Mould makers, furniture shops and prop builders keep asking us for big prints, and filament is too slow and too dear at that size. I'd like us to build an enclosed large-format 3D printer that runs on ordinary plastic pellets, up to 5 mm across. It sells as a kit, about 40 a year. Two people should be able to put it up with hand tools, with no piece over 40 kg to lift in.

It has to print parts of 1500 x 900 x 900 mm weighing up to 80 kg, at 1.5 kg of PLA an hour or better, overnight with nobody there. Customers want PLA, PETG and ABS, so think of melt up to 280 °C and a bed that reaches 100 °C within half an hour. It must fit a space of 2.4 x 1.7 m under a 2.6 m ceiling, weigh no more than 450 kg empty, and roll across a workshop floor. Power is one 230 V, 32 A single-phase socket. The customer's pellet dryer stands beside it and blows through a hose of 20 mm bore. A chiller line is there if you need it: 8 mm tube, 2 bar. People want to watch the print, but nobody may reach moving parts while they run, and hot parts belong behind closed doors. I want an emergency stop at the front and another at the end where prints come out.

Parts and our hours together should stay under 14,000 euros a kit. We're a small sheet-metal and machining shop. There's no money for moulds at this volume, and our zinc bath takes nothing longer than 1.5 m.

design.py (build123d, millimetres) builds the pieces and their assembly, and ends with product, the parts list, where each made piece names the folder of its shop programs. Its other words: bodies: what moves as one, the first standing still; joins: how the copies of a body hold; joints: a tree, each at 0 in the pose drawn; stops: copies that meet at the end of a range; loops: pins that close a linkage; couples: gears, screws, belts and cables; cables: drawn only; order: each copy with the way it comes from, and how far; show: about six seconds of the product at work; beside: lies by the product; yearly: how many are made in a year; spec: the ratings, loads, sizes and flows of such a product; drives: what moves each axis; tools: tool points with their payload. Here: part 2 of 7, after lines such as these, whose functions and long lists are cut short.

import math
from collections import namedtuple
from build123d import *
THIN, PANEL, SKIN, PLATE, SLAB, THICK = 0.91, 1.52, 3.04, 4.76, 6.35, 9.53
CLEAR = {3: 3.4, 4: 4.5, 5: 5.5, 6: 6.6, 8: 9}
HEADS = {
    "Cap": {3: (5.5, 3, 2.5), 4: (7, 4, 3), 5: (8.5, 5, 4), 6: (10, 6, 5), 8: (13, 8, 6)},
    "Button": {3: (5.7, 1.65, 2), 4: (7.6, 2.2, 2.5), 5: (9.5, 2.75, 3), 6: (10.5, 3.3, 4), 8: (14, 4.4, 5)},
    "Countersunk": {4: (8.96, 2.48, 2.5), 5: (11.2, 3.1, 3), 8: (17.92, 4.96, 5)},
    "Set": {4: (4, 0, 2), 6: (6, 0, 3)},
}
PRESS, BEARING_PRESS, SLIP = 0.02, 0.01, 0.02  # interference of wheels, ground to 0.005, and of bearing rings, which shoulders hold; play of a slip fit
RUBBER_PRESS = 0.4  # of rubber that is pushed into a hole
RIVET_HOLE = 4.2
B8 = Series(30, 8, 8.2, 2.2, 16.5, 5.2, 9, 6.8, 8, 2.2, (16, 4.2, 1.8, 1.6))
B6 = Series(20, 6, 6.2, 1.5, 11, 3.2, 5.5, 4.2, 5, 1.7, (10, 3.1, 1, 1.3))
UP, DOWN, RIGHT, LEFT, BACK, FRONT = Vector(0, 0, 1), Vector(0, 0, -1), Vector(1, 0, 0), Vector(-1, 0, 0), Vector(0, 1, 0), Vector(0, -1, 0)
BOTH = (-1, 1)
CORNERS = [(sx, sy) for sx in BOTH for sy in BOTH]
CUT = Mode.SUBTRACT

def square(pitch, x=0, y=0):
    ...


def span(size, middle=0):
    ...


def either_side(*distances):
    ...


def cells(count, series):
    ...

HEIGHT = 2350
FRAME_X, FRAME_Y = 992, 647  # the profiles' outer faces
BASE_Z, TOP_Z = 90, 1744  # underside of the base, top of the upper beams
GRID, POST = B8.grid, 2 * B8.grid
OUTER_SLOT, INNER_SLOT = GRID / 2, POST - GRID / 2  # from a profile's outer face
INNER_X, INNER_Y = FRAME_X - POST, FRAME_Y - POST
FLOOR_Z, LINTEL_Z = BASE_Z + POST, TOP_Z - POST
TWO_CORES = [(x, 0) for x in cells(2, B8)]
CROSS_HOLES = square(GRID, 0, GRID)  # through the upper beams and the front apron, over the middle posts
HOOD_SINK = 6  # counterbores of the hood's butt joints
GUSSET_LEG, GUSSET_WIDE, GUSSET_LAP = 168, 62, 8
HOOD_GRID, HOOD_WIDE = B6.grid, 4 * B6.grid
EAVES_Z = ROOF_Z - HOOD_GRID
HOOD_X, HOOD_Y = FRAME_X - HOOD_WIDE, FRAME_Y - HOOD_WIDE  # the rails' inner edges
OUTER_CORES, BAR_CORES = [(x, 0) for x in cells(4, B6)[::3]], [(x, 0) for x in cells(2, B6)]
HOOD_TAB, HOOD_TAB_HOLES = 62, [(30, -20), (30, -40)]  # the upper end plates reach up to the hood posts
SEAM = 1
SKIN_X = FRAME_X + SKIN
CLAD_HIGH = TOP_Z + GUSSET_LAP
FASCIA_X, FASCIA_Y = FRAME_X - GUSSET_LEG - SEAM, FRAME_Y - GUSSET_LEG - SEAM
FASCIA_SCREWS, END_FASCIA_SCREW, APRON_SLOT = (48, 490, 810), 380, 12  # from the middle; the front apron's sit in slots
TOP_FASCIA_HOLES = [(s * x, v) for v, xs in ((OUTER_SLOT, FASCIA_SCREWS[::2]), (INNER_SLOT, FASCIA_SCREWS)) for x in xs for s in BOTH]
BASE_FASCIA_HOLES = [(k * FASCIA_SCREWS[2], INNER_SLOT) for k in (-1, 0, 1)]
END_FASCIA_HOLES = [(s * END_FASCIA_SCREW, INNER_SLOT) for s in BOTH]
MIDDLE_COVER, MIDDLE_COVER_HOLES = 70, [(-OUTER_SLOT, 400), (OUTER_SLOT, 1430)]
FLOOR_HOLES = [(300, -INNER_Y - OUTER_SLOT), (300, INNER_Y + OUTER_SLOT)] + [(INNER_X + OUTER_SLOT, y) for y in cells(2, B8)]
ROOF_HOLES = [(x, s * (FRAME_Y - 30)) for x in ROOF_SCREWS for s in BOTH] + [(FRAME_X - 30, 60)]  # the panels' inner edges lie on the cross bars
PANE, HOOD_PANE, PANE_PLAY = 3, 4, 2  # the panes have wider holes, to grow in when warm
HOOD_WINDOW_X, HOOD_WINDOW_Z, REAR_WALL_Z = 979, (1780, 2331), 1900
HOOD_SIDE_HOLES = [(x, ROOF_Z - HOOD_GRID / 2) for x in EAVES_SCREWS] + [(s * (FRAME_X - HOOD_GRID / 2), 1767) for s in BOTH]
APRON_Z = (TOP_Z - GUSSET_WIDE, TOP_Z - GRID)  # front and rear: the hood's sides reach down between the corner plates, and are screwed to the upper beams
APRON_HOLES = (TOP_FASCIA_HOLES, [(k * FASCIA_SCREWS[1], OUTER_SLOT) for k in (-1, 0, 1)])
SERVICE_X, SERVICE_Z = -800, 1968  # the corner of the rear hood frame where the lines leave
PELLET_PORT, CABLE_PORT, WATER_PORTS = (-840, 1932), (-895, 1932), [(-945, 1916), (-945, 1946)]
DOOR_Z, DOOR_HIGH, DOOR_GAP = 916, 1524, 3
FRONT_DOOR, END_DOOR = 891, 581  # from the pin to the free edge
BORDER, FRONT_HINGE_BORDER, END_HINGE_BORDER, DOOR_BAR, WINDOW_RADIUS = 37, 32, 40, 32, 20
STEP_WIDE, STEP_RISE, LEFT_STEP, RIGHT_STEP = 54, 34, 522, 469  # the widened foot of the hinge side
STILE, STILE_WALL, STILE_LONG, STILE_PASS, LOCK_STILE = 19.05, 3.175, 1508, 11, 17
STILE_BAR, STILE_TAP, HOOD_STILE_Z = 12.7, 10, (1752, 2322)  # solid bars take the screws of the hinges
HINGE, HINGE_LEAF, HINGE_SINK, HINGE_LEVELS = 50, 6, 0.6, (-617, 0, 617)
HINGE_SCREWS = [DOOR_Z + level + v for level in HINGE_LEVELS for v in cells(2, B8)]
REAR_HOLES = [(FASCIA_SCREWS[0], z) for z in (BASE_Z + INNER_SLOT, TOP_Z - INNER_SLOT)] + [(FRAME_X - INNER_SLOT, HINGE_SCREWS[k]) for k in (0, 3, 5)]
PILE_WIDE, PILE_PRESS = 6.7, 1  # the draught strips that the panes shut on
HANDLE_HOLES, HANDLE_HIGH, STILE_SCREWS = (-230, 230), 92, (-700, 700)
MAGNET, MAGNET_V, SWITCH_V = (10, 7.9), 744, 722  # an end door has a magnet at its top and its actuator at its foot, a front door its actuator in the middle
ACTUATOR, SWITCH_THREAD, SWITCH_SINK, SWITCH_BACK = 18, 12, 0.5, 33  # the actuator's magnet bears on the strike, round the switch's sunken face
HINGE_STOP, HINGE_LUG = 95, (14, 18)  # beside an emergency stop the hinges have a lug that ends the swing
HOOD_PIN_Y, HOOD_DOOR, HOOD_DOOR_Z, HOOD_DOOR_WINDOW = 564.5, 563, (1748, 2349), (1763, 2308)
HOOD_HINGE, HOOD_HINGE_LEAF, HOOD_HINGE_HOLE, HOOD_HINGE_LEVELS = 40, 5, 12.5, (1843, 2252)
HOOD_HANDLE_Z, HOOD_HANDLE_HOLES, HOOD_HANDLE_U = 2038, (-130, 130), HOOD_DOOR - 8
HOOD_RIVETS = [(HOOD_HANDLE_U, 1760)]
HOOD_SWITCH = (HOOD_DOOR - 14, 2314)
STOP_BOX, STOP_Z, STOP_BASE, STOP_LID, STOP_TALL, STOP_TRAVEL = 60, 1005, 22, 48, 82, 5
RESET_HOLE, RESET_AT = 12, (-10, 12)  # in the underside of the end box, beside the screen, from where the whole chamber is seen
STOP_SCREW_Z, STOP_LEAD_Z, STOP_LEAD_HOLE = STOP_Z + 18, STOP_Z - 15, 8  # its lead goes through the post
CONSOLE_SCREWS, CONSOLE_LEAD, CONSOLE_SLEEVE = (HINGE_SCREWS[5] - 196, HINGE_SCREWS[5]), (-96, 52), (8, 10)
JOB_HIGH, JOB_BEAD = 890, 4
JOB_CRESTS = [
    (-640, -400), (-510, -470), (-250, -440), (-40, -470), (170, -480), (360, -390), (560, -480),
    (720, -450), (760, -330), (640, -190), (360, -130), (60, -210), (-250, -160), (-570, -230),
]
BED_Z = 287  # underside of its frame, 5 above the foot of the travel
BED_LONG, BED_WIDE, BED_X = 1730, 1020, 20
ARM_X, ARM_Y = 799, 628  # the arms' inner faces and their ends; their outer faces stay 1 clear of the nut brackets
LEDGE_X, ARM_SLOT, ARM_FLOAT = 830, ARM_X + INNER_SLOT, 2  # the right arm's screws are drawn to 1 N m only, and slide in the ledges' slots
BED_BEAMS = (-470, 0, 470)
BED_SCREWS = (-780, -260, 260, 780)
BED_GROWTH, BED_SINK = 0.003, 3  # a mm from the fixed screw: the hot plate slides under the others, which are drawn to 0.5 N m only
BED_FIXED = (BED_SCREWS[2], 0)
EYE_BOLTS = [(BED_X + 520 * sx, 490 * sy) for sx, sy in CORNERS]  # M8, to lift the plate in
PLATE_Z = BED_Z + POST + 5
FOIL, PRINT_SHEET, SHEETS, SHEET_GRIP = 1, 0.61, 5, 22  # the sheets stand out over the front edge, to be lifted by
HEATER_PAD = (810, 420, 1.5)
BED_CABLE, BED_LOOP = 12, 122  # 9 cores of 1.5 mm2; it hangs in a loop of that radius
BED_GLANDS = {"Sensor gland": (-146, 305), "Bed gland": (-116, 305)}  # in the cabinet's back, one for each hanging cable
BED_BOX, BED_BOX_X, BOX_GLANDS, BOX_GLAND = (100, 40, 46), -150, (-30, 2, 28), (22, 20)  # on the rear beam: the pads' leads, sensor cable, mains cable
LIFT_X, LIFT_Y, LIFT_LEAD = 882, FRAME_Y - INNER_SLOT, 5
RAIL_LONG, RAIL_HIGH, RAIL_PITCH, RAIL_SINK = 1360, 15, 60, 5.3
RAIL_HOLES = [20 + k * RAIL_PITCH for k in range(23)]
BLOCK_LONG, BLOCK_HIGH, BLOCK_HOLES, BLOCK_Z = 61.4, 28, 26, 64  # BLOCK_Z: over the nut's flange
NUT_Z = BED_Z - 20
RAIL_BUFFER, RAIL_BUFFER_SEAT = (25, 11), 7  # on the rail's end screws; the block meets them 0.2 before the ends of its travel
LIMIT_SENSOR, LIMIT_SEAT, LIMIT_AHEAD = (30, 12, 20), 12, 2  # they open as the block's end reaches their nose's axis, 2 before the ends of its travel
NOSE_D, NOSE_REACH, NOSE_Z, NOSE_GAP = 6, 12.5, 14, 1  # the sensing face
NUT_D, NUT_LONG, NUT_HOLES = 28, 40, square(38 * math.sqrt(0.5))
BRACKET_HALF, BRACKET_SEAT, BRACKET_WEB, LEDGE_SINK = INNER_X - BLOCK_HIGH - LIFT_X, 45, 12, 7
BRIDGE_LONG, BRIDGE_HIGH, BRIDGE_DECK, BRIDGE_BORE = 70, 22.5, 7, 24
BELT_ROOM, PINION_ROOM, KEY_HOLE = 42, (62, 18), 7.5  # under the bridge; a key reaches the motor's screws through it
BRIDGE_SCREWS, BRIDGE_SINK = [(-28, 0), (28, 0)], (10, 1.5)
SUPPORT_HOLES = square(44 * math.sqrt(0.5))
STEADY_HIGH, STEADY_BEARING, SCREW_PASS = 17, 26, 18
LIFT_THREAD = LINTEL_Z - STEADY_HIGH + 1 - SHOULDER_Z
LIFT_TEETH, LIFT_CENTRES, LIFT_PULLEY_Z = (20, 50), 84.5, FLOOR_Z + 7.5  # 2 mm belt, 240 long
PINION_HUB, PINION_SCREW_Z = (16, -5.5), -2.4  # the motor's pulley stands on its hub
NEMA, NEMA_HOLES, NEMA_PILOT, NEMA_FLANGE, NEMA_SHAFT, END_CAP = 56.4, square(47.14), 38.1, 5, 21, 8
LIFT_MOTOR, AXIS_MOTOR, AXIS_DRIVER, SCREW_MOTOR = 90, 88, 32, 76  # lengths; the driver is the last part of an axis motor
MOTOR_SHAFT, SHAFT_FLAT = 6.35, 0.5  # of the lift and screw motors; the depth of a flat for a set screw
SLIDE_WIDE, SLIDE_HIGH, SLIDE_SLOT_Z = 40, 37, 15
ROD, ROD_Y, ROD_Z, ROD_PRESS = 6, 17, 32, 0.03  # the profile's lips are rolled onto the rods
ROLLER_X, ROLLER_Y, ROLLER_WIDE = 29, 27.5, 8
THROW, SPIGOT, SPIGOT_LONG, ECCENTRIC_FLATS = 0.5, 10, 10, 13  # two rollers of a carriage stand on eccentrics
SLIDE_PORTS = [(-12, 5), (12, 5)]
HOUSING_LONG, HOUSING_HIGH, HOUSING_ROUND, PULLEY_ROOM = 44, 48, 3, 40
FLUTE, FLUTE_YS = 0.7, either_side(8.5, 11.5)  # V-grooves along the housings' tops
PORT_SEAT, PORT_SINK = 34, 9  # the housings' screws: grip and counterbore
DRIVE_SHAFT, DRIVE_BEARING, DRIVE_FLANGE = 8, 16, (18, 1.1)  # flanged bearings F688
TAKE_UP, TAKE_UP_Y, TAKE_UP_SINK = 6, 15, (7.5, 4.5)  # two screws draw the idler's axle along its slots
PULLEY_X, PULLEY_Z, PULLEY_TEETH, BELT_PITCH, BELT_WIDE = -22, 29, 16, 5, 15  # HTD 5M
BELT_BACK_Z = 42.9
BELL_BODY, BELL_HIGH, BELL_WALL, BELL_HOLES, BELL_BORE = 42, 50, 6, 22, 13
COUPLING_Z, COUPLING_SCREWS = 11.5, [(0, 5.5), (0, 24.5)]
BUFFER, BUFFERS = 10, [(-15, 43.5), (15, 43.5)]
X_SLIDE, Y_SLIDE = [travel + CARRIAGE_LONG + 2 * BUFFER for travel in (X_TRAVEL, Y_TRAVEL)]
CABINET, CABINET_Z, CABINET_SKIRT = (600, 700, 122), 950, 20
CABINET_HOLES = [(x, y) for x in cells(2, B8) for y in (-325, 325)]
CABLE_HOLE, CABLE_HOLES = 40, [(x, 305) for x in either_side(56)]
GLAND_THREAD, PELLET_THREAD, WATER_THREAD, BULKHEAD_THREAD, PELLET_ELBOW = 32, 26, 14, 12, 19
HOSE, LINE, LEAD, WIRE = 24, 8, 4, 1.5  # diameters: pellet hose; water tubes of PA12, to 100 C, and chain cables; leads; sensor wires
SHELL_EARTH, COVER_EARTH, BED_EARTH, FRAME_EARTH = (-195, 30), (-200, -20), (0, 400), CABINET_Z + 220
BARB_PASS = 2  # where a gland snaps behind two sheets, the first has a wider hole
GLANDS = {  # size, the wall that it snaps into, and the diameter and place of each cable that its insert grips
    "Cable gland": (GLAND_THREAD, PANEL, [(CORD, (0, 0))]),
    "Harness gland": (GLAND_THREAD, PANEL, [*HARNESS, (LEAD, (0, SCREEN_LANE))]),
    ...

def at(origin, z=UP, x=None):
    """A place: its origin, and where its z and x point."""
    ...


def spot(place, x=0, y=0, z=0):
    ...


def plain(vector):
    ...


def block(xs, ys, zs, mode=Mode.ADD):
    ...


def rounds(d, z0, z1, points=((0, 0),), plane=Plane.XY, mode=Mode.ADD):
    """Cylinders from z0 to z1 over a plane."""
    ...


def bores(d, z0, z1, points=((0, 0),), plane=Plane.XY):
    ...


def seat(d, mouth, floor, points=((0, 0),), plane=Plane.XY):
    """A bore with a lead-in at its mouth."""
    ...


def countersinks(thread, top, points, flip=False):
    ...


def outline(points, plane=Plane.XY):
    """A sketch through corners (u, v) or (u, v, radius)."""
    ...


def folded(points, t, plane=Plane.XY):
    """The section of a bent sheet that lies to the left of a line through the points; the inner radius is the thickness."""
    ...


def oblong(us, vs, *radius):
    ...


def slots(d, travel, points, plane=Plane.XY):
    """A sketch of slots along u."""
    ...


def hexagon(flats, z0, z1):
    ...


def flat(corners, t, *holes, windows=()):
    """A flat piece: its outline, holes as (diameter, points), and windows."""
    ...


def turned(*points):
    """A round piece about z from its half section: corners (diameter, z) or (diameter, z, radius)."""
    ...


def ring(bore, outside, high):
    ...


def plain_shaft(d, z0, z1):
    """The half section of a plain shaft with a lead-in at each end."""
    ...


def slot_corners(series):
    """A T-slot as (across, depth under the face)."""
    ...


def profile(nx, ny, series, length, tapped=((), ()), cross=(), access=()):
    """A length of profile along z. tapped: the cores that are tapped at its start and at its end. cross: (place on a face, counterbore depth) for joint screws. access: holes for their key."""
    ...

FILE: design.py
def make_roof_rail():
    down = [(at((x, HOOD_GRID / 2, FRAME_X + s * (FRAME_X - HOOD_GRID / 2)), BACK), HOOD_SINK) for x, _ in OUTER_CORES for s in BOTH]
    across = [(at((HOOD_WIDE / 2, 0, FRAME_X + z), RIGHT), HOOD_SINK) for z in roof_rail_joints()]
    return profile(4, 1, B6, 2 * FRAME_X, cross=down + across, access=[at((HOOD_WIDE / 2, 0, FRAME_X + z), RIGHT) for z, _ in BAR_CORES])


def roof_rail_joints():
    return [middle + x for middle in either_side(HOOD_X + HOOD_WIDE / 2) for x, _ in BAR_CORES]


def make_roof_end_rail():
    return profile(4, 1, B6, 2 * HOOD_Y, (BAR_CORES, BAR_CORES), [(at((HOOD_WIDE / 2, 0, HOOD_Y + z), RIGHT), HOOD_SINK) for z, _ in BAR_CORES])


def make_roof_bar():
    return profile(2, 1, B6, 2 * HOOD_X, (BAR_CORES, BAR_CORES))


def make_roof_cross_bar():
    return profile(2, 1, B6, HOOD_Y - HOOD_GRID, ((), BAR_CORES))


def make_chain_shelf():
    return profile(2, 1, B6, 2 * (FRAME_X - HOOD_GRID), (BAR_CORES, BAR_CORES))


# ---------------------------------------------------------------- Cladding


def hinge_holes(u, levels, series):
    return [(u, level + v) for level in levels for v in cells(2, series)]


def stop_holes():
    return [(u, STOP_SCREW_Z) for u in (OUTER_SLOT, INNER_SLOT)]


def post_cover(*more):
    hinges = [(INNER_SLOT, z) for z in HINGE_SCREWS]
    return flat(oblong((0, POST), (BASE_Z + GUSSET_LEG + SEAM, TOP_Z - GUSSET_LEG - SEAM), 2), SKIN, (CLEAR[5], hinges), *more)


def make_post_cover():
    return post_cover()


def make_stop_post_cover():
    return post_cover((CLEAR[5], stop_holes()), (STOP_LEAD_HOLE, [(OUTER_SLOT, STOP_LEAD_Z)]))


def make_middle_cover():
    return flat(oblong(span(MIDDLE_COVER), (BASE_Z + GUSSET_WIDE + SEAM, TOP_Z - GUSSET_WIDE - SEAM), 2), SKIN, (CLEAR[5], MIDDLE_COVER_HOLES))


def make_hood_post_cover():
    return flat(oblong((0, HOOD_WIDE + 2), (TOP_Z + HOOD_TAB + SEAM, HOOD_DOOR_Z[1]), 2), SKIN, (CLEAR[5], hinge_holes(HOOD_WIDE - HOOD_GRID / 2, HOOD_HINGE_LEVELS, B6)))


def fascia(half, holes, lap=GUSSET_LAP):
    return flat(oblong(span(2 * half), (-lap, GUSSET_WIDE), 2), SKIN, (CLEAR[5], holes))


def make_base_fascia():
    return fascia(FASCIA_X, BASE_FASCIA_HOLES)


def make_top_end_fascia():
    return fascia(FASCIA_Y, END_FASCIA_HOLES, 2)


def make_base_end_fascia():
    return fascia(FASCIA_Y, END_FASCIA_HOLES)


def make_floor_panel():
    x, y = LEDGE_X - 2, LIFT_Y - LIFT_CENTRES - 36  # notched round the lift drives
    half = [(SEAM / 2, INNER_Y + 28, 2), (x, INNER_Y + 28, 2), (x, y, 2), (INNER_X + 28, y, 2)]
    return flat(half + [(a, -b, r) for a, b, r in half[::-1]], PANEL, (CLEAR[5], FLOOR_HOLES))


def bed_gland_holes(play=0.5):
    return [(GLANDS[name][0] + play, point) for name, point in BED_GLANDS.items()]


def make_rear_panel():
    half = [(SEAM / 2, -GUSSET_LAP), (FASCIA_X, -GUSSET_LAP), (FASCIA_X, GUSSET_WIDE + SEAM), (FRAME_X - GUSSET_WIDE - SEAM, GUSSET_WIDE + SEAM)]
    half += [(FRAME_X - GUSSET_WIDE - SEAM, GUSSET_LEG + SEAM), (FRAME_X, GUSSET_LEG + SEAM)]
    corners = [(x, BASE_Z + v, 2) for x, v in half] + [(x, min(TOP_Z - v, APRON_Z[1] - SEAM), 2) for x, v in half[::-1]]
    cabinet = [(x, CABINET_Z + v) for x, v in CABINET_HOLES if x > 0]
    ports = [(d, [(abs(x), CABINET_Z + v)]) for d, (x, v) in ((CABLE_HOLE, CABLE_HOLES[1]), *bed_gland_holes(BARB_PASS))]
    return flat(corners, PANEL, (CLEAR[5], [*REAR_HOLES, *cabinet, (FRAME_X - INNER_SLOT, CONSOLE_SCREWS[0])]), *ports)


def make_roof_panel():
    return flat(oblong((SEAM / 2, FRAME_X), span(2 * FRAME_Y), 2), PANEL, (CLEAR[5], ROOF_HOLES))


def hood_side_holes(rear):
    return HOOD_SIDE_HOLES + [(x, TOP_Z - v) for x, v in APRON_HOLES[rear]]


def hood_side_corners(rear, play):
    half = [(FASCIA_X - play / 2, APRON_Z[rear], 2), (FASCIA_X - play / 2, CLAD_HIGH + SEAM, 3.5), (SKIN_X, CLAD_HIGH + SEAM, 2), (SKIN_X, HEIGHT, 2)]
    return half + [(-x, z, r) for x, z, r in half[::-1]]


def hood_side(t, rear, *windows, play=0, gland_play=0.5):
    ports = [(PELLET_THREAD + 0.5, [PELLET_PORT]), (GLAND_THREAD + gland_play, [CABLE_PORT]), (WATER_THREAD + 0.5, WATER_PORTS)] if rear else []
    return flat(hood_side_corners(rear, play), t, (CLEAR[5] + play, hood_side_holes(rear)), *ports, windows=windows)


def make_front_hood_pane():
    return hood_side(HOOD_PANE, False, play=PANE_PLAY)


def make_rear_hood_pane():
    return hood_side(HOOD_PANE, True, play=PANE_PLAY)


def make_front_hood_frame():
    with BuildPart() as frame:
        add(hood_side(PANEL, False, oblong(span(2 * HOOD_WINDOW_X), HOOD_WINDOW_Z, WINDOW_RADIUS)))
        extrude(slots(CLEAR[5], APRON_SLOT, [(x, TOP_Z - v) for x, v in TOP_FASCIA_HOLES]), PANEL, mode=CUT)
        bores(CLEAR[5], 0, PANEL, [(x, TOP_Z - v) for x, v in CROSS_HOLES])
    return frame.part


def make_rear_hood_frame():
    x, top = HOOD_WINDOW_X, HOOD_WINDOW_Z[1]
    corners = [(SERVICE_X, REAR_WALL_Z), (x, REAR_WALL_Z), (x, top), (-x, top), (-x, SERVICE_Z), (SERVICE_X, SERVICE_Z)]
    return hood_side(PANEL, True, [(*p, WINDOW_RADIUS) for p in corners], gland_play=BARB_PASS)


def rivet(grip):
    dome = [(7, 0), (6, 1.2), (3.5, 2.1), (0, 2.4)]
    return turned(*[(d, -grip - z) for d, z in dome[::-1]], (4, -grip), (4, 0), *dome)


def make_door_rivet():
    return rivet(SKIN + PANE)


# ---------------------------------------------------------------- Doors


def door_rivets(wide):
    return [(wide / 2, v) for v in (-MAGNET_V, 0, MAGNET_V)]


def door_holes(wide, play=0):
    lock, hinges = wide - LOCK_STILE, hinge_holes(GRID / 2, HINGE_LEVELS, B8)
    screws = (5, hinges), (4, [(lock, v) for v in STILE_SCREWS]), (6, [(lock, v) for v in HANDLE_HOLES])
    return [(CLEAR[d] + play, points) for d, points in screws] + [(RIVET_HOLE + play / 2, door_rivets(wide))]


def door_face(wide, near, step_z):
    far, top, step, r = wide - BORDER, DOOR_HIGH / 2 - BORDER, step_z - DOOR_Z, WINDOW_RADIUS
    lower = [(near + STEP_WIDE, -top), (far, -top), (far, -DOOR_BAR / 2), (near, -DOOR_BAR / 2), (near, step + STEP_RISE), (near + STEP_WIDE, step)]
    windows = [oblong((near, far), (DOOR_BAR / 2, top), r), [(*p, r) for p in lower]]
    return flat(oblong((DOOR_GAP, wide), span(DOOR_HIGH), 2), SKIN, *door_holes(wide), windows=windows)


def make_left_front_door():
    return door_face(FRONT_DOOR, FRONT_HINGE_BORDER, LEFT_STEP)


def make_right_front_door():
    return door_face(FRONT_DOOR, FRONT_HINGE_BORDER, RIGHT_STEP)


def make_left_end_door():
    return door_face(END_DOOR, END_HINGE_BORDER, LEFT_STEP)


def make_right_end_door():
    return door_face(END_DOOR, END_HINGE_BORDER, RIGHT_STEP)


def door_pane(wide):
    return flat(oblong((DOOR_GAP + 1, wide - 1), span(DOOR_HIGH - 2), 2), PANE, *door_holes(wide, PANE_PLAY))


def make_front_door_pane():
    return door_pane(FRONT_DOOR)


def make_end_door_pane():
    return door_pane(END_DOOR)


def make_hinge_stile():
    """A bar along y behind the pane, its front face at z = 0."""
    with BuildPart() as bar:
        block(span(STILE_BAR), span(STILE_LONG), (-STILE, 0))
        bores(5, -STILE_TAP, 0, hinge_holes(0, HINGE_LEVELS, B8))
    return bar.part


def make_lock_stile():
    with BuildPart() as tube:
        with BuildSketch(Plane.XZ):
            with Locations((0, -STILE / 2)):
                Rectangle(STILE, STILE)
                Rectangle(STILE - 2 * STILE_WALL, STILE - 2 * STILE_WALL, mode=CUT)
        extrude(amount=STILE_LONG / 2, both=True)
        bores(4, -STILE, 0, [(0, v) for v in STILE_SCREWS])
        bores(CLEAR[6], -STILE, 0, [(0, v) for v in HANDLE_HOLES])
        bores(STILE_PASS, -STILE, -STILE / 2, [(0, v) for v in HANDLE_HOLES])  # the screws' heads bear on the front wall
        bores(4, -STILE, -STILE / 2, [(0, v) for v in (-SWITCH_V, 0, MAGNET_V)])
    return tube.part


def make_hood_stile():
    return flat(oblong(span(STILE_BAR, HOOD_HINGE_HOLE), HOOD_STILE_Z), THICK, (5, hinge_holes(HOOD_HINGE_HOLE, HOOD_HINGE_LEVELS, B6)))


def hood_door_holes():
    hinges = hinge_holes(HOOD_HINGE_HOLE, HOOD_HINGE_LEVELS, B6)
    return (RIVET_HOLE, HOOD_RIVETS), (CLEAR[5], hinges), (CLEAR[4], [(HOOD_HANDLE_U, HOOD_HANDLE_Z + v) for v in HOOD_HANDLE_HOLES])


def make_hood_door():
    window = oblong((22, HOOD_DOOR - 15), HOOD_DOOR_WINDOW, WINDOW_RADIUS)
    return flat(oblong((DOOR_GAP, HOOD_DOOR), HOOD_DOOR_Z, 2), SKIN, *hood_door_holes(), (4, [HOOD_SWITCH]), windows=[window])


def make_hood_door_pane():
    return flat(oblong((DOOR_GAP + 1, HOOD_DOOR), (HOOD_DOOR_Z[0] + 1, EAVES_Z - 3), 2), PANE, *hood_door_holes(), (CLEAR[4], [HOOD_SWITCH]))


def hinge_leaf(size, t, hole, series, side):
    """One leaf of a hinge whose pin lies along y at z = t; side -1 is the frame's leaf, with the pin."""
    pin, third = [(0, t)], size / 5
    with BuildPart() as leaf:
        extrude(outline(oblong((0, side * size / 2), span(size), 3)), t)
        bores(2 * t + 0.6, -size, size, pin, Plane.XZ)
        for y0, y1 in [(-third, third)] if side > 0 else [(-size / 2, -third - 0.1), (third + 0.1, size / 2)]:
            rounds(2 * t - 0.4, y0, y1, pin, Plane.XZ)
            block((0, side * (t + 1)), (y0, y1), (0.6, t))
        rounds(5.1 if side > 0 else 5, -size / 2, size / 2, pin, Plane.XZ, CUT if side > 0 else Mode.ADD)
        countersinks(5, t - HINGE_SINK, hinge_holes(side * hole, [0], series))
        bores(HEADS["Countersunk"][5][0], t - HINGE_SINK, t, hinge_holes(side * hole, [0], series))
    return leaf.part


def make_hinge_frame_leaf():
    return hinge_leaf(HINGE, HINGE_LEAF, GRID / 2, B8, -1)


def make_hinge_door_leaf():
    return hinge_leaf(HINGE, HINGE_LEAF, GRID / 2, B8, 1)


def make_stop_hinge_frame_leaf():
    """The door's leaf meets its lug."""
    (reach, wide), turn, t = HINGE_LUG, math.radians(HINGE_STOP), HINGE_LEAF
    x, z = reach * math.cos(turn), t + reach * math.sin(turn)
    with BuildPart() as leaf:
        extrude(outline([(0, t), (x, z), (x - 5, z, 2), (-reach - 4, t)], Plane.XZ), wide / 2, both=True)
        bores(2 * t + 0.6, -wide, wide, [(0, t)], Plane.XZ)
        add(make_hinge_frame_leaf())
    return leaf.part


def make_stop_hinge_door_leaf():
    return make_hinge_door_leaf()


def make_hood_hinge_frame_leaf():
    return hinge_leaf(HOOD_HINGE, HOOD_HINGE_LEAF, HOOD_HINGE_HOLE, B6, -1)


def make_hood_hinge_door_leaf():
    return hinge_leaf(HOOD_HINGE, HOOD_HINGE_LEAF, HOOD_HINGE_HOLE, B6, 1)


def make_door_handle():
    with BuildPart() as handle:
        for v in HANDLE_HOLES:
            extrude(outline([(-14, 0), (14, 0), (14, HANDLE_HIGH, 12), (-14, HANDLE_HIGH, 12)], Plane.XZ.offset(v)), 11, both=True)
        rounds(26, *HANDLE_HOLES, [(0, HANDLE_HIGH - 14)], Plane.XZ)
        bores(6, 0, 14, [(0, v) for v in HANDLE_HOLES])
    return handle.part


def make_hood_handle():
    end = HOOD_HANDLE_HOLES[1] + 10
    half = [(end - 20, 16, 4), (end - 20, 0), (end, 0), (end, 24, 4)]
    with BuildPart() as handle:
        extrude(outline(half + [(-p[0], *p[1:]) for p in half[::-1]], Plane.YZ), 6, both=True)
        bores(4, 0, 9, [(0, v) for v in HOOD_HANDLE_HOLES])
    return handle.part


def pot_magnet(d):
    return turned((0, -6), (4, -6), (4, 0), (d, 0), (d, MAGNET[1]), (0, MAGNET[1]))


def make_door_magnet():
    return pot_magnet(MAGNET[0])


def make_door_actuator():
    return pot_magnet(ACTUATOR)


def make_door_switch():
    """It has no moving part, and answers only to the code of its own actuator; z = 0 is the strike's face."""
    with BuildPart() as switch:
        rounds(SWITCH_THREAD, -SWITCH_BACK, -SWITCH_SINK)
        hexagon(SWITCH_THREAD + 2, -SKIN - 5, -SKIN)
    return switch.part


def draught_strip(wide, far):
    """Pile strip round an opening, up to the stiles; x runs from the hinge side, and far is its height at the other side."""
    # Four lengths, drawn as one frame
    near = (GRID - STILE) / 2 - 0.4
    return flat(oblong((0, wide), (FLOOR_Z, LINTEL_Z)), PILE_WIDE, windows=[oblong((near, wide - (far or near)), span(STILE_LONG + 4, DOOR_Z))])


def make_front_draught_strip():
    return draught_strip(INNER_X - GRID, INNER_X - GRID - FRONT_DOOR + 4)


def make_end_draught_strip():
    return draught_strip(2 * INNER_Y, None)


def make_front_strike():
    u = INNER_X - FRONT_DOOR + LOCK_STILE
    half = [(GRID - 4, -24, 4), (u + 13, -12, 4), (u + 13, 12, 4), (GRID - 4, 24, 4)]
    return flat(half + [(-x, -y, r) for x, y, r in half], SKIN, (CLEAR[5], front_strike_holes()), (SWITCH_THREAD, [(s * u, 0) for s in BOTH]))


def front_strike_holes():
    return hinge_holes(OUTER_SLOT, [0], B8)


def strike(wide, deep, drop, series, switch):
    """A steel angle under a beam that a pair of doors shuts on; its face is x = 0."""
    with BuildPart() as angle:
        extrude(folded([(0, -drop), (0, 0), (-deep - 9, 0)], SKIN, Plane.XZ), wide / 2, both=True)
        bores(CLEAR[5], -SKIN, 0, [(-deep, y) for y in cells(2, series)])
        bores(SWITCH_THREAD, -SKIN, 0, [(s * switch[0], switch[1]) for s in BOTH], Plane.YZ)
    return angle.part


def end_strike_sizes():
    face = FRAME_X - PANE - STILE - MAGNET[1]
    return face, face - FRAME_X + INNER_SLOT, (INNER_Y - END_DOOR + LOCK_STILE, DOOR_Z + SWITCH_V - LINTEL_Z)


def hood_strike_sizes():
    face = FRAME_X - PANE - MAGNET[1]
    return face, face - FRAME_X + 1.5 * HOOD_GRID, (HOOD_PIN_Y - HOOD_SWITCH[0], HOOD_SWITCH[1] - EAVES_Z)


def make_end_strike():
    _, deep, switch = end_strike_sizes()
    return strike(70, deep, 57, B8, switch)


def make_hood_strike():
    _, deep, switch = hood_strike_sizes()
    return strike(56, deep, 26, B6, switch)


def make_stop_base():
    with BuildPart() as base:
        extrude(outline(oblong(span(STOP_BOX), span(STOP_BOX), 6)), STOP_BASE)
        extrude(outline(oblong(span(STOP_BOX - 5), span(STOP_BOX - 5), 4), Plane.XY.offset(2.5)), STOP_BASE, mode=CUT)
        bores(CLEAR[5], 0, 3, [(u - GRID, z - STOP_Z) for u, z in stop_holes()])
        bores(STOP_LEAD_HOLE, 0, 3, [(GRID - OUTER_SLOT, STOP_LEAD_Z - STOP_Z)])
    return base.part


def make_reset_stop_base():
    with BuildPart() as base:
        add(make_stop_base())
        bores(RESET_HOLE, 0, STOP_BOX, [RESET_AT], Plane.XZ)
    return base.part


def make_stop_lid():
    with BuildPart() as lid:
        extrude(outline(oblong(span(STOP_BOX), span(STOP_BOX), 6), Plane.XY.offset(STOP_BASE)), STOP_LID - STOP_BASE)
        fillet(lid.edges().group_by(Axis.Z)[-1], 2)
        extrude(outline(oblong(span(STOP_BOX - 5), span(STOP_BOX - 5), 4)), STOP_LID - 3, mode=CUT)
        rounds(29, STOP_LID - 14, STOP_LID + 11)  # 22 device
        bores(18.2, STOP_LID - 10, STOP_TALL)
        bores(6, STOP_LID - 1.5, STOP_LID, square(STOP_BOX - 16))
    return lid.part


def make_stop_button():
    neck = STOP_LID + 11 + STOP_TRAVEL
    with BuildPart() as button:
        add(turned((0, STOP_LID - 4), (18, STOP_LID - 4), (18, neck), (24, neck), (28, neck + 6), (38, neck + 8), (38, STOP_TALL), (0, STOP_TALL)))
        fillet(button.edges().group_by(Axis.Z)[-1], 5)
    return button.part


def make_sleeve_grommet():
    tight = STOP_LEAD_HOLE + RUBBER_PRESS
    return turned((5, -57), (STOP_LEAD_HOLE, -57), (tight, -55), (tight, 0), (12, 0), (12, 1.5), (5, 1.5))


def job_path(count, inset):
    """Points round the print, so far inside its outer face."""
    with BuildLine() as path:
        Spline(*JOB_CRESTS, periodic=True)
    return [path.edge() @ (k / count) + UP.cross(path.edge() % (k / count)) * inset for k in range(count)]


def make_printed_job():
    """A hollow, wavy wall, one bead thick."""
    inside = job_path(90, JOB_BEAD)
    with BuildPart() as job:
        with BuildSketch():
            for points, mode in ((JOB_CRESTS, Mode.ADD), (inside, CUT)):
                with BuildLine():
                    Spline(*points, periodic=True)
                make_face(mode=mode)
        extrude(amount=JOB_HIGH)
    return job.part


# ---------------------------------------------------------------- Motors and pulleys


def motor_case(length, shaft, hole=5.1):
    with BuildPart() as case:
        extrude(outline(oblong(span(NEMA), span(NEMA), 4)), -length)
        for x, y in square(NEMA):
            extrude(outline(oblong(span(19, x), span(19, y), 4.5), Plane.XY.offset(-NEMA_FLANGE)), -length, mode=CUT)
        rounds(NEMA_PILOT, 0, 1.6)
        bores(hole, -NEMA_FLANGE, 0, NEMA_HOLES)
        bores(shaft + 0.1, -36.1, 2)
    return case.part


def motor_seams(*levels):
    for z in levels:
        for u in span(NEMA):
            block(span(1, u), span(NEMA), span(1, z), CUT)
            block(span(NEMA), span(1, u), span(1, z), CUT)


def motor_shaft(d, flat_long=0):
    with BuildPart() as shaft:
        rounds(d, -36, NEMA_SHAFT)
        if flat_long:
            block((d / 2 - SHAFT_FLAT, d), span(d), (NEMA_SHAFT - flat_long, NEMA_SHAFT), CUT)
    return shaft.part


def pulley_tip(teeth, pitch):
    return teeth * pitch / math.pi - {2: 0.51, 5: 1.14}[pitch]


def pulley(teeth, pitch, face, flange):
    """A toothed pulley between two flanges, its middle at z = 0."""
    tip = pulley_tip(teeth, pitch)
    with BuildPart() as wheel:
        with BuildSketch():
            Circle(tip / 2)
            with PolarLocations(tip / 2 - 0.1 * pitch, teeth):
                Circle(0.31 * pitch, mode=CUT)
        extrude(amount=face / 2, both=True)
        for s in BOTH:
            rounds(round(tip + 4), s * face / 2, s * (face / 2 + flange))
    return wheel.part


def belt(d1, d2, centres, thick, wide):
    """A belt round pulleys of those tip diameters at x = 0 and x = centres; its teeth are left off."""
    lean = math.asin((d1 - d2) / 2 / centres)
    with BuildPart() as loop:
        for grow, mode in ((thick, Mode.ADD), (0, CUT)):
            r1, r2 = d1 / 2 + grow, d2 / 2 + grow
            a, b = (r1 * math.sin(lean), r1 * math.cos(lean)), (centres + r2 * math.sin(lean), r2 * math.cos(lean))
            with BuildSketch():
                with BuildLine():
                    Line(a, b)
                    ThreePointArc(b, (centres + r2, 0), (b[0], -b[1]))
                    Line((b[0], -b[1]), (a[0], -a[1]))
                    ThreePointArc((a[0], -a[1]), (-r1, 0), a)
                make_face()
            extrude(amount=wide / 2, both=True, mode=mode)
    return loop.part


# ---------------------------------------------------------------- Lift and bed


def rail_section(play=0):
    w, n = 7.5 + play, 5.5 + play
    half = [(w, -play), (w, 6.75), (n, 8.7), (n, 10.2), (w, 12), (w, 14.25 + play), (w - 0.75, 15 + play)]
    return outline(half + [(-y, z) for y, z in half[::-1]], Plane.YZ)


def make_lift_rail():
    with BuildPart() as rail:
        extrude(rail_section(), RAIL_LONG)
        with Locations(*[(x, 0, RAIL_HIGH) for x in RAIL_HOLES]):
            CounterBoreHole(CLEAR[4] / 2, 3.75, RAIL_SINK)
    return rail.part


def grease_nipple(place):
    with Locations(place):
        add(turned((0, -1), (5, -1), (5, 1.5), (3, 1.5), (3, 2.5), (4, 3.2), (3, 4.5), (0, 4.5)))


def make_lift_block():
    with BuildPart() as carriage:
        block(span(39.4), span(34), (4.3, BLOCK_HIGH))
        block(span(BLOCK_LONG), span(33), (4.3, BLOCK_HIGH - 1.2))
        extrude(rail_section(0.05), 40, both=True, mode=CUT)
        bores(4, BLOCK_HIGH - 5, BLOCK_HIGH, square(BLOCK_HOLES))
        grease_nipple(at((25, 16.5, 20), BACK))
    return carriage.part


def make_rail_buffer():
    d, high = RAIL_BUFFER
    return turned((CLEAR[4], -RAIL_SINK), (7.3, -RAIL_SINK), (7.3, 0), (d, 0), (d, high - 1), (d - 2, high), (8, high), (8, RAIL_BUFFER_SEAT), (CLEAR[4], RAIL_BUFFER_SEAT))


def make_limit_sensor():
    long, wide, high = LIMIT_SENSOR
    with BuildPart() as sensor:
        extrude(outline(oblong(span(long), span(wide), 1.5)), high)
        rounds(NOSE_D, 0, -NOSE_REACH, [(0, NOSE_Z)], Plane.XZ)
        with Locations((0, 0, high)):
            CounterBoreHole(CLEAR[5] / 2, 4.75, high - LIMIT_SEAT)
    return sensor.part

def make_cable_clamp():
    """Snaps into a slot that runs along x, and grips two cables that cross it."""
    half = B8.mouth / 2 - 0.05
    with BuildPart() as clamp:
        block(span(12), span(14), (0, 28))
        extrude(outline(oblong(span(LINE), (7.5, 25.3), 3.9), Plane.XZ), 7, both=True, mode=CUT)
        for s in BOTH:
            barb = [(half - 1.2, 0), (half, 0), (half, -B8.lip), (half + 0.55, -B8.lip), (half - 0.4, -5), (half - 1.2, -5)]
            extrude(outline([(s * y, z) for y, z in barb], Plane.YZ), 6, both=True)
    return clamp.part


def make_lift_screw():
    """Screw end 12 below its shoulder, with a flat for the pulley's set screw; a journal of 10 at the top."""
    journal, top = 10 + BEARING_PRESS, LIFT_THREAD + 11
    with BuildPart() as screw:
        add(turned((0, -51), (10, -51), (10, -36), (12, -36), (12, 0), (16, 0), (16, LIFT_THREAD), (journal, LIFT_THREAD), (journal, top), (0, top)))
        block(span(10), (-10, SHAFT_FLAT - 5), (-51, -38), CUT)
    return screw.part


def make_lift_nut():
    with BuildPart() as nut:
        add(turned((16, -10), (48, -10), (48, 0), (NUT_D, 0), (NUT_D, NUT_LONG), (16, NUT_LONG)))
        block(span(40), span(50), (-10, NUT_LONG), Mode.INTERSECT)
        bores(CLEAR[5], -10, 0, NUT_HOLES + [(0, -19), (0, 19)])
        grease_nipple(Rot(0, 0, 22.5) * at((0, 24, -5), BACK))
    return nut.part


def make_screw_support():
    with BuildPart() as housing:
        add(turned((19.9, 0), (54, 0), (54, 10), (36, 10), (36, 27), (19.9, 27)))
        block(span(44), span(44), (0, 27), Mode.INTERSECT)
        bores(CLEAR[4], 0, 10, SUPPORT_HOLES)
    return housing.part


def make_screw_support_inner():
    return turned((12, -2), (19.8, -2), (19.8, 29), (12, 29))


def make_screw_lock_nut():
    with BuildPart() as nut:
        with BuildSketch():
            RegularPolygon(8.5, 6, major_radius=False)
            Circle(6, mode=CUT)
        extrude(amount=5)
    return nut.part


def lift_drive_outline():
    return outline(oblong(span(BRIDGE_LONG), (-20, LIFT_CENTRES + 34), 4))


def make_lift_base():  # the motor's slots tension the belt
    with BuildPart() as base:
        with BuildSketch():
            add(lift_drive_outline())
            with Locations((0, LIFT_CENTRES)):
                SlotCenterToCenter(4, NEMA_PILOT + 0.3, rotation=90, mode=CUT)
                with Locations(*NEMA_HOLES):
                    SlotCenterToCenter(4, CLEAR[5], rotation=90, mode=CUT)
        extrude(amount=SLAB)
        bores(CLEAR[5], 0, SLAB, BRIDGE_SCREWS)
    return base.part


def belt_rooms():
    """The pockets under the bridge, and their depths."""
    wide, deep = PINION_ROOM
    return [(outline(oblong(span(wide), span(wide, LIFT_CENTRES), 5.2)), deep), (outline(oblong(span(BELT_ROOM), (-26, LIFT_CENTRES - 25), 5.2)), BRIDGE_HIGH - BRIDGE_DECK)]


def make_lift_bridge():
    """Carries the screw's bearing, and guards the belt."""
    with BuildPart() as bridge:
        extrude(lift_drive_outline(), BRIDGE_HIGH)
        for room, deep in belt_rooms():
            extrude(room, deep, mode=CUT)
        bores(BRIDGE_BORE, 0, BRIDGE_HIGH)
        bores(4, 0, BRIDGE_HIGH, SUPPORT_HOLES)
        with Locations(*[(*p, BRIDGE_HIGH) for p in BRIDGE_SCREWS]):
            CounterBoreHole(CLEAR[5] / 2, BRIDGE_SINK[0] / 2, BRIDGE_SINK[1])
        bores(KEY_HOLE, 0, BRIDGE_HIGH, [(x, y + LIFT_CENTRES) for x, y in NEMA_HOLES])
    return bridge.part


def lift_pulley(teeth, bore, hub, screw_z, plane):
    """hub: its diameter and its end; the set screw's hole runs out of the plane."""
    with BuildPart() as wheel:
        with Locations((0, 0, 5.5)):
            add(pulley(teeth, 2, 9.5, 0.75))
        rounds(hub[0], 11 * (hub[1] > 0), hub[1])
        bores(bore, -NEMA_SHAFT, NEMA_SHAFT)
        bores(4, 0, 20, [(0, screw_z)], plane)
    return wheel.part


def make_lift_motor_pulley():
    return lift_pulley(LIFT_TEETH[0], MOTOR_SHAFT, PINION_HUB, PINION_SCREW_Z, Plane.YZ)


def make_lift_screw_pulley():
    return lift_pulley(LIFT_TEETH[1], 10, (18, 14), 5.5, Plane.XZ)


def make_lift_belt():
    return belt(pulley_tip(LIFT_TEETH[1], 2), pulley_tip(LIFT_TEETH[0], 2), LIFT_CENTRES, 0.8, 9)


def make_lift_motor():
    return motor_case(LIFT_MOTOR, MOTOR_SHAFT, 5)


def make_lift_motor_shaft():
    return motor_shaft(MOTOR_SHAFT, 20)


def ledge_slots():
    """The sketch and the depth of each slot for the arm's screws: for their heads, and for their shanks."""
    sizes = ((10, 4.5, LEDGE_SINK), (CLEAR[5], 2.6, BED_Z - NUT_Z))
    return [(outline(oblong(span(d + ARM_FLOAT, ARM_SLOT - LIFT_X), span(d, y), r)), deep) for d, r, deep in sizes for y in cells(2, B8)]


def make_nut_bracket():
    """Three steps: a ledge for the bed's arm, the seat of the ball nut, and a web that is screwed to the rail's block."""
    end, ledge, web, top = LEDGE_X - LIFT_X, BED_Z - NUT_Z, BRACKET_HALF - BRACKET_WEB, BLOCK_Z + 19
    steps = [(end, 0), (BRACKET_HALF, 0), (BRACKET_HALF, top), (web, top), (web, BRACKET_SEAT), (-BRACKET_HALF, BRACKET_SEAT), (-BRACKET_HALF, ledge), (end, ledge)]
    with BuildPart() as bracket:
        extrude(outline(steps, Plane.XZ), 25, both=True)
        seat(NUT_D + 0.1, 0, NUT_LONG + 1)  # nut housing 16
        bores(SCREW_PASS, 0, BRACKET_SEAT)
        bores(5, 0, 13, NUT_HOLES)
        bores(CLEAR[4], web, BRACKET_HALF, square(BLOCK_HOLES, 0, BLOCK_Z), Plane.YZ)  # square block 15 table
        for slot, deep in ledge_slots():
            extrude(slot, deep, mode=CUT)
    return bracket.part


def make_screw_steady():
    with BuildPart() as steady:
        extrude(outline(oblong(span(BRIDGE_LONG), (-15, 19), 3)), STEADY_HIGH)
        seat(STEADY_BEARING, 0, 11)  # housing seat 6000; the bearing floats
        bores(SCREW_PASS, 0, STEADY_HIGH)
        bores(CLEAR[5], 0, STEADY_HIGH, BRIDGE_SCREWS)
    return steady.part


def make_steady_bearing_outer():
    return ring(15.2, STEADY_BEARING, 8)


def make_steady_bearing_inner():
    return ring(10, 15.1, 8)


def make_bed_arm():
    return profile(2, 2, B8, 2 * ARM_Y, access=[at((x, GRID, ARM_Y + z), BACK) for x in cells(2, B8) for z in BED_BEAMS])


def make_bed_beam():
    inner = shifted(TWO_CORES, (0, GRID / 2))
    return profile(2, 2, B8, 2 * ARM_X, (inner, inner))


def make_bed_keel():
    upper = shifted(TWO_CORES, (GRID, 0))
    return profile(4, 1, B8, 2 * ARM_X, (upper, upper))


def make_bed_insulator():
    return flat(oblong(span(2 * ARM_X), span(GRID)), PLATE_Z - BED_Z - POST, (CLEAR[6], [(x, 0) for x in BED_SCREWS]))


def bed_screws():
    return [(x, y) for x in BED_SCREWS for y in BED_BEAMS]


def bed_slots():
    """The corners and the floor of each slot: for the screws' heads, and for their shanks. They point away from the fixed screw."""
    slots = []
    for d, r, floor in ((10.5, 5.1, SLAB - BED_SINK), (CLEAR[5], 2.6, 0)):
        for point in bed_screws():
            ray = Vector(point) - Vector(BED_FIXED)
            place, long = at(point, UP, ray if ray.length else RIGHT), d + round(2 * BED_GROWTH * ray.length)
            slots.append(([(*plain(spot(place, u, v))[:2], r) for u, v in oblong(span(long), span(d))], floor))
    return slots


def make_bed_plate():
    with BuildPart() as plate:
        extrude(outline(oblong(span(BED_LONG, BED_X), span(BED_WIDE), 5)), SLAB)
        for corners, floor in bed_slots():
            extrude(outline(corners, Plane.XY.offset(floor)), SLAB, mode=CUT)
        bores(4, 0, SLAB, [BED_EARTH])
        bores(8, 0, SLAB, EYE_BOLTS)
    return plate.part


def make_heater_pad():
    with BuildPart() as pad:
        block(span(HEATER_PAD[0]), span(HEATER_PAD[1]), (-HEATER_PAD[2], 0))
        block(span(40), span(30), (-7, 0))  # leads, thermistor and thermal fuse
    return pad.part


def make_bed_junction_box():
    """Its screws sit in wells outside the sealed room; three glands grip the cables under it."""
    # One solid with its lid and glands
    (long, high, deep), (d, reach) = BED_BOX, BOX_GLAND
    glands = [(x, deep / 2) for x in BOX_GLANDS]
    with BuildPart() as box:
        extrude(outline(oblong(span(long), span(high), 4)), deep)
        extrude(outline(oblong(span(long + 1), span(high + 1), 4.5), Plane.XY.offset(deep)), -8)
        rounds(d, -high / 2, -high / 2 - reach, glands, Plane.XZ)
        for bore, gland in zip((BED_CABLE, LINE - 2, BED_CABLE), glands):
            bores(bore, -high / 2, -high / 2 - reach, [gland], Plane.XZ)
        with Locations(*[(x, 0, deep) for x in cells(2, B8)]):
            CounterBoreHole(CLEAR[5] / 2, 5, deep - 4)
    return box.part


def make_magnetic_foil():
    """Punched over the plate's screws and lifting threads."""
    return flat(oblong(span(BED_LONG), span(BED_WIDE), 5), FOIL, (12, shifted(bed_screws() + EYE_BOLTS, (-BED_X, 0))))


def make_print_sheet():
    return flat(oblong(span(BED_LONG / SHEETS - 1), span(BED_WIDE + SHEET_GRIP, -SHEET_GRIP / 2), 3), PRINT_SHEET)


# ---------------------------------------------------------------- Belt slides


def slide_section():
    """Two seats for the rods, a tunnel for the belt's return, a slot B6 in each side and two screw ports."""
    edge = ROD_Y + 1
    half = [(SLIDE_WIDE / 2, 0, 1), (SLIDE_WIDE / 2, 24.5, 0.5), (edge, 26.5), (edge, SLIDE_HIGH, 1)]
    tunnel = [(7.5, 2.5, 1), (7.5, 8, 1), (12, 11, 1), (12, 34.5, 1)]
    with BuildSketch() as section:
        add(outline(half + [(-p[0], *p[1:]) for p in half[::-1]]))
        add(outline(tunnel + [(-p[0], *p[1:]) for p in tunnel[::-1]]), mode=CUT)
        add([outline([(s * (SLIDE_WIDE / 2 - d), SLIDE_SLOT_Z + a) for a, d in slot_corners(B6)]) for s in BOTH], mode=CUT)
        with Locations((-ROD_Y, ROD_Z), (ROD_Y, ROD_Z)):
            Circle((ROD - ROD_PRESS) / 2, mode=CUT)
        with Locations(*SLIDE_PORTS):
            Circle(B6.core / 2, mode=CUT)
    return section.sketch


def slide_profile(length):
    with BuildPart() as bar:
        extrude(slide_section(), length)
        bores(5, 0, 14, SLIDE_PORTS)
        bores(5, length - 14, length, SLIDE_PORTS)
    return bar.part


def make_x_slide_profile():
    return slide_profile(X_SLIDE)


def make_y_slide_profile():
    return slide_profile(Y_SLIDE)


def make_x_guide_rod():
    return turned((0, 0), (ROD, 0), (ROD, X_SLIDE), (0, X_SLIDE))


def make_y_guide_rod():
    return turned((0, 0), (ROD, 0), (ROD, Y_SLIDE), (0, Y_SLIDE))


def slide_belt(length):
    # An open length whose ends meet in the clamp; drawn closed
    tip = pulley_tip(PULLEY_TEETH, BELT_PITCH)
    return belt(tip, tip, length - 2 * PULLEY_X, BELT_BACK_Z - PULLEY_Z - tip / 2, BELT_WIDE)


def make_x_belt():
    return slide_belt(X_SLIDE)


def make_y_belt():
    return slide_belt(Y_SLIDE)


def pulley_room():
    return outline(oblong(span(20), span(34, PULLEY_Z), 5.2), Plane.YZ)


def housing_section():
    return outline(oblong(span(SLIDE_WIDE), (0, HOUSING_HIGH)), Plane.YZ)


def end_housing():
    half = SLIDE_WIDE / 2
    with BuildPart() as housing:
        extrude(housing_section(), -HOUSING_LONG)
        fillet(housing.edges().group_by(Axis.Z)[-1].sort_by(Axis.X)[0], HOUSING_ROUND)
        extrude(pulley_room(), -PULLEY_ROOM, mode=CUT)
        for y in FLUTE_YS:
            extrude(outline([(y - FLUTE, HOUSING_HIGH), (y, HOUSING_HIGH - FLUTE), (y + FLUTE, HOUSING_HIGH)], Plane.YZ), -HOUSING_LONG, mode=CUT)
        bores(CLEAR[5], -HOUSING_LONG, 0, SLIDE_PORTS, Plane.YZ)
        bores(PORT_SINK, -HOUSING_LONG, -PORT_SEAT, SLIDE_PORTS, Plane.YZ)
        bores(4, -5.5, 0, BUFFERS, Plane.YZ)
        bores(4, -half, half, square(BELL_HOLES, PULLEY_X, PULLEY_Z), Plane.XZ)
    return housing.part


def make_drive_housing():
    half, (flange, sunk), axis = SLIDE_WIDE / 2, DRIVE_FLANGE, [(PULLEY_X, PULLEY_Z)]
    with BuildPart() as housing:
        add(end_housing())
        for s in BOTH:
            bores(flange + 1, s * half, s * (half - sunk), axis, Plane.XZ)
            seat(DRIVE_BEARING - BEARING_PRESS, s * (half - sunk), 0, axis, Plane.XZ)  # seats for bearings F688, bored in line
    return housing.part


def take_up_screws():
    return [(s * TAKE_UP_Y, PULLEY_Z) for s in BOTH]


def axle_slot():
    with BuildSketch(Plane.XZ) as slot:
        with Locations((PULLEY_X, PULLEY_Z)):
            SlotCenterToCenter(TAKE_UP, DRIVE_SHAFT + 0.1)
    return slot.sketch


def make_idler_housing():
    with BuildPart() as housing:
        add(end_housing())
        extrude(axle_slot(), SLIDE_WIDE, both=True, mode=CUT)
        bores(CLEAR[4], -HOUSING_LONG, PULLEY_X + 9, take_up_screws(), Plane.YZ)
        bores(TAKE_UP_SINK[0], -HOUSING_LONG, TAKE_UP_SINK[1] - HOUSING_LONG, take_up_screws(), Plane.YZ)
    return housing.part


def make_buffer():
    return turned((0, -5), (4, -5), (4 + RUBBER_PRESS, -4), (4 + RUBBER_PRESS, 0), (8, 0), (8, BUFFER - 2), (5, BUFFER), (0, BUFFER))


def make_drive_pulley():
    with BuildPart() as wheel:
        add(pulley(PULLEY_TEETH, BELT_PITCH, BELT_WIDE + 1, 1.25))
        bores(DRIVE_SHAFT, -10, 10)
        bores(4, 0, 14, plane=Plane.YZ)
    return wheel.part


def make_idler_pulley():
    with BuildPart() as wheel:
        add(pulley(PULLEY_TEETH, BELT_PITCH, BELT_WIDE + 1, 1.25))
        bores(12.1, -10, 10)
    return wheel.part


def make_idler_hub():
    return turned(*oblong((DRIVE_SHAFT, 12), span(19.8)))


def make_idler_axle():
    with BuildPart() as axle:
        add(turned(*plain_shaft(DRIVE_SHAFT - SLIP, *span(SLIDE_WIDE - 0.4))))
        bores(4, -DRIVE_SHAFT, DRIVE_SHAFT, [(0, s * TAKE_UP_Y) for s in BOTH], Plane.YZ)
    return axle.part


def make_drive_shaft():
    start, end, flat_at = -SLIDE_WIDE / 2, SLIDE_WIDE / 2 + 24.5, DRIVE_SHAFT / 2 - SHAFT_FLAT
    with BuildPart() as shaft:
        add(turned(*plain_shaft(DRIVE_SHAFT - SLIP, start, end)))
        block((flat_at, DRIVE_SHAFT), span(DRIVE_SHAFT), span(10), CUT)  # flats for the set screws of pulley and coupling
        block(span(DRIVE_SHAFT), (-DRIVE_SHAFT, -flat_at), span(10, end - 7.5), CUT)
    return shaft.part


def make_drive_bearing_outer():
    flange, thick = DRIVE_FLANGE
    return turned((10.7, -5), (DRIVE_BEARING, -5), (DRIVE_BEARING, -thick), (flange, -thick), (flange, 0), (10.7, 0))


def make_drive_bearing_inner():
    return turned(*oblong((DRIVE_SHAFT, 10.6), (-5, 0)))


def make_coupling():
    with BuildPart() as coupling:
        add(turned((8, 0), (25, 0), (25, 11), (23, 11), (23, 19), (25, 19), (25, 30), (8, 30)))
        bores(4, 0, 14, COUPLING_SCREWS, Plane.XZ)
    return coupling.part


def bell_windows():
    """The wide one gives the key room at the coupling's screws."""
    sizes = ((Plane.XZ, 36, 0), (Plane.YZ, 26, 1.5))
    return [outline(oblong(span(wide), (BELL_WALL + sill, BELL_HIGH - BELL_WALL - 1 - sill), 3.5), plane) for plane, wide, sill in sizes]


def make_motor_bell():
    with BuildPart() as bell:
        extrude(outline(oblong(span(BELL_BODY), span(BELL_BODY), 2)), BELL_HIGH)
        extrude(outline(oblong(span(NEMA), span(NEMA), 4), Plane.XY.offset(BELL_HIGH)), -BELL_WALL)
        for window in bell_windows():
            extrude(window, BELL_BODY, both=True, mode=CUT)
        seat(NEMA_PILOT + 0.1, BELL_HIGH, BELL_HIGH - BELL_WALL - 2)  # NEMA 23 mount
        bores(5, BELL_HIGH - BELL_WALL, BELL_HIGH, NEMA_HOLES)
        bores(BELL_BORE, 0, BELL_WALL)
        bores(CLEAR[4], 0, BELL_WALL, square(BELL_HOLES))
    return bell.part


def make_axis_motor():
    """Its driver sits behind a seam, in a finned case."""
    with BuildPart() as motor:
        add(motor_case(AXIS_MOTOR, 8))
        motor_seams(-END_CAP, AXIS_DRIVER - AXIS_MOTOR + END_CAP, AXIS_DRIVER - AXIS_MOTOR)
        for k in range(-4, 5):
            block(span(NEMA), span(3.2, 5.6 * k), (-AXIS_MOTOR, 9 - AXIS_MOTOR), CUT)
    return motor.part


def make_axis_motor_shaft():
    return motor_shaft(8, 15)


def roller_places(*sides):
    return [(sx * ROLLER_X, sy * ROLLER_Y) for sx, sy in CORNERS if sy in sides]


def spigot_places():
    return [(x + THROW, y) for x, y in roller_places(1)]
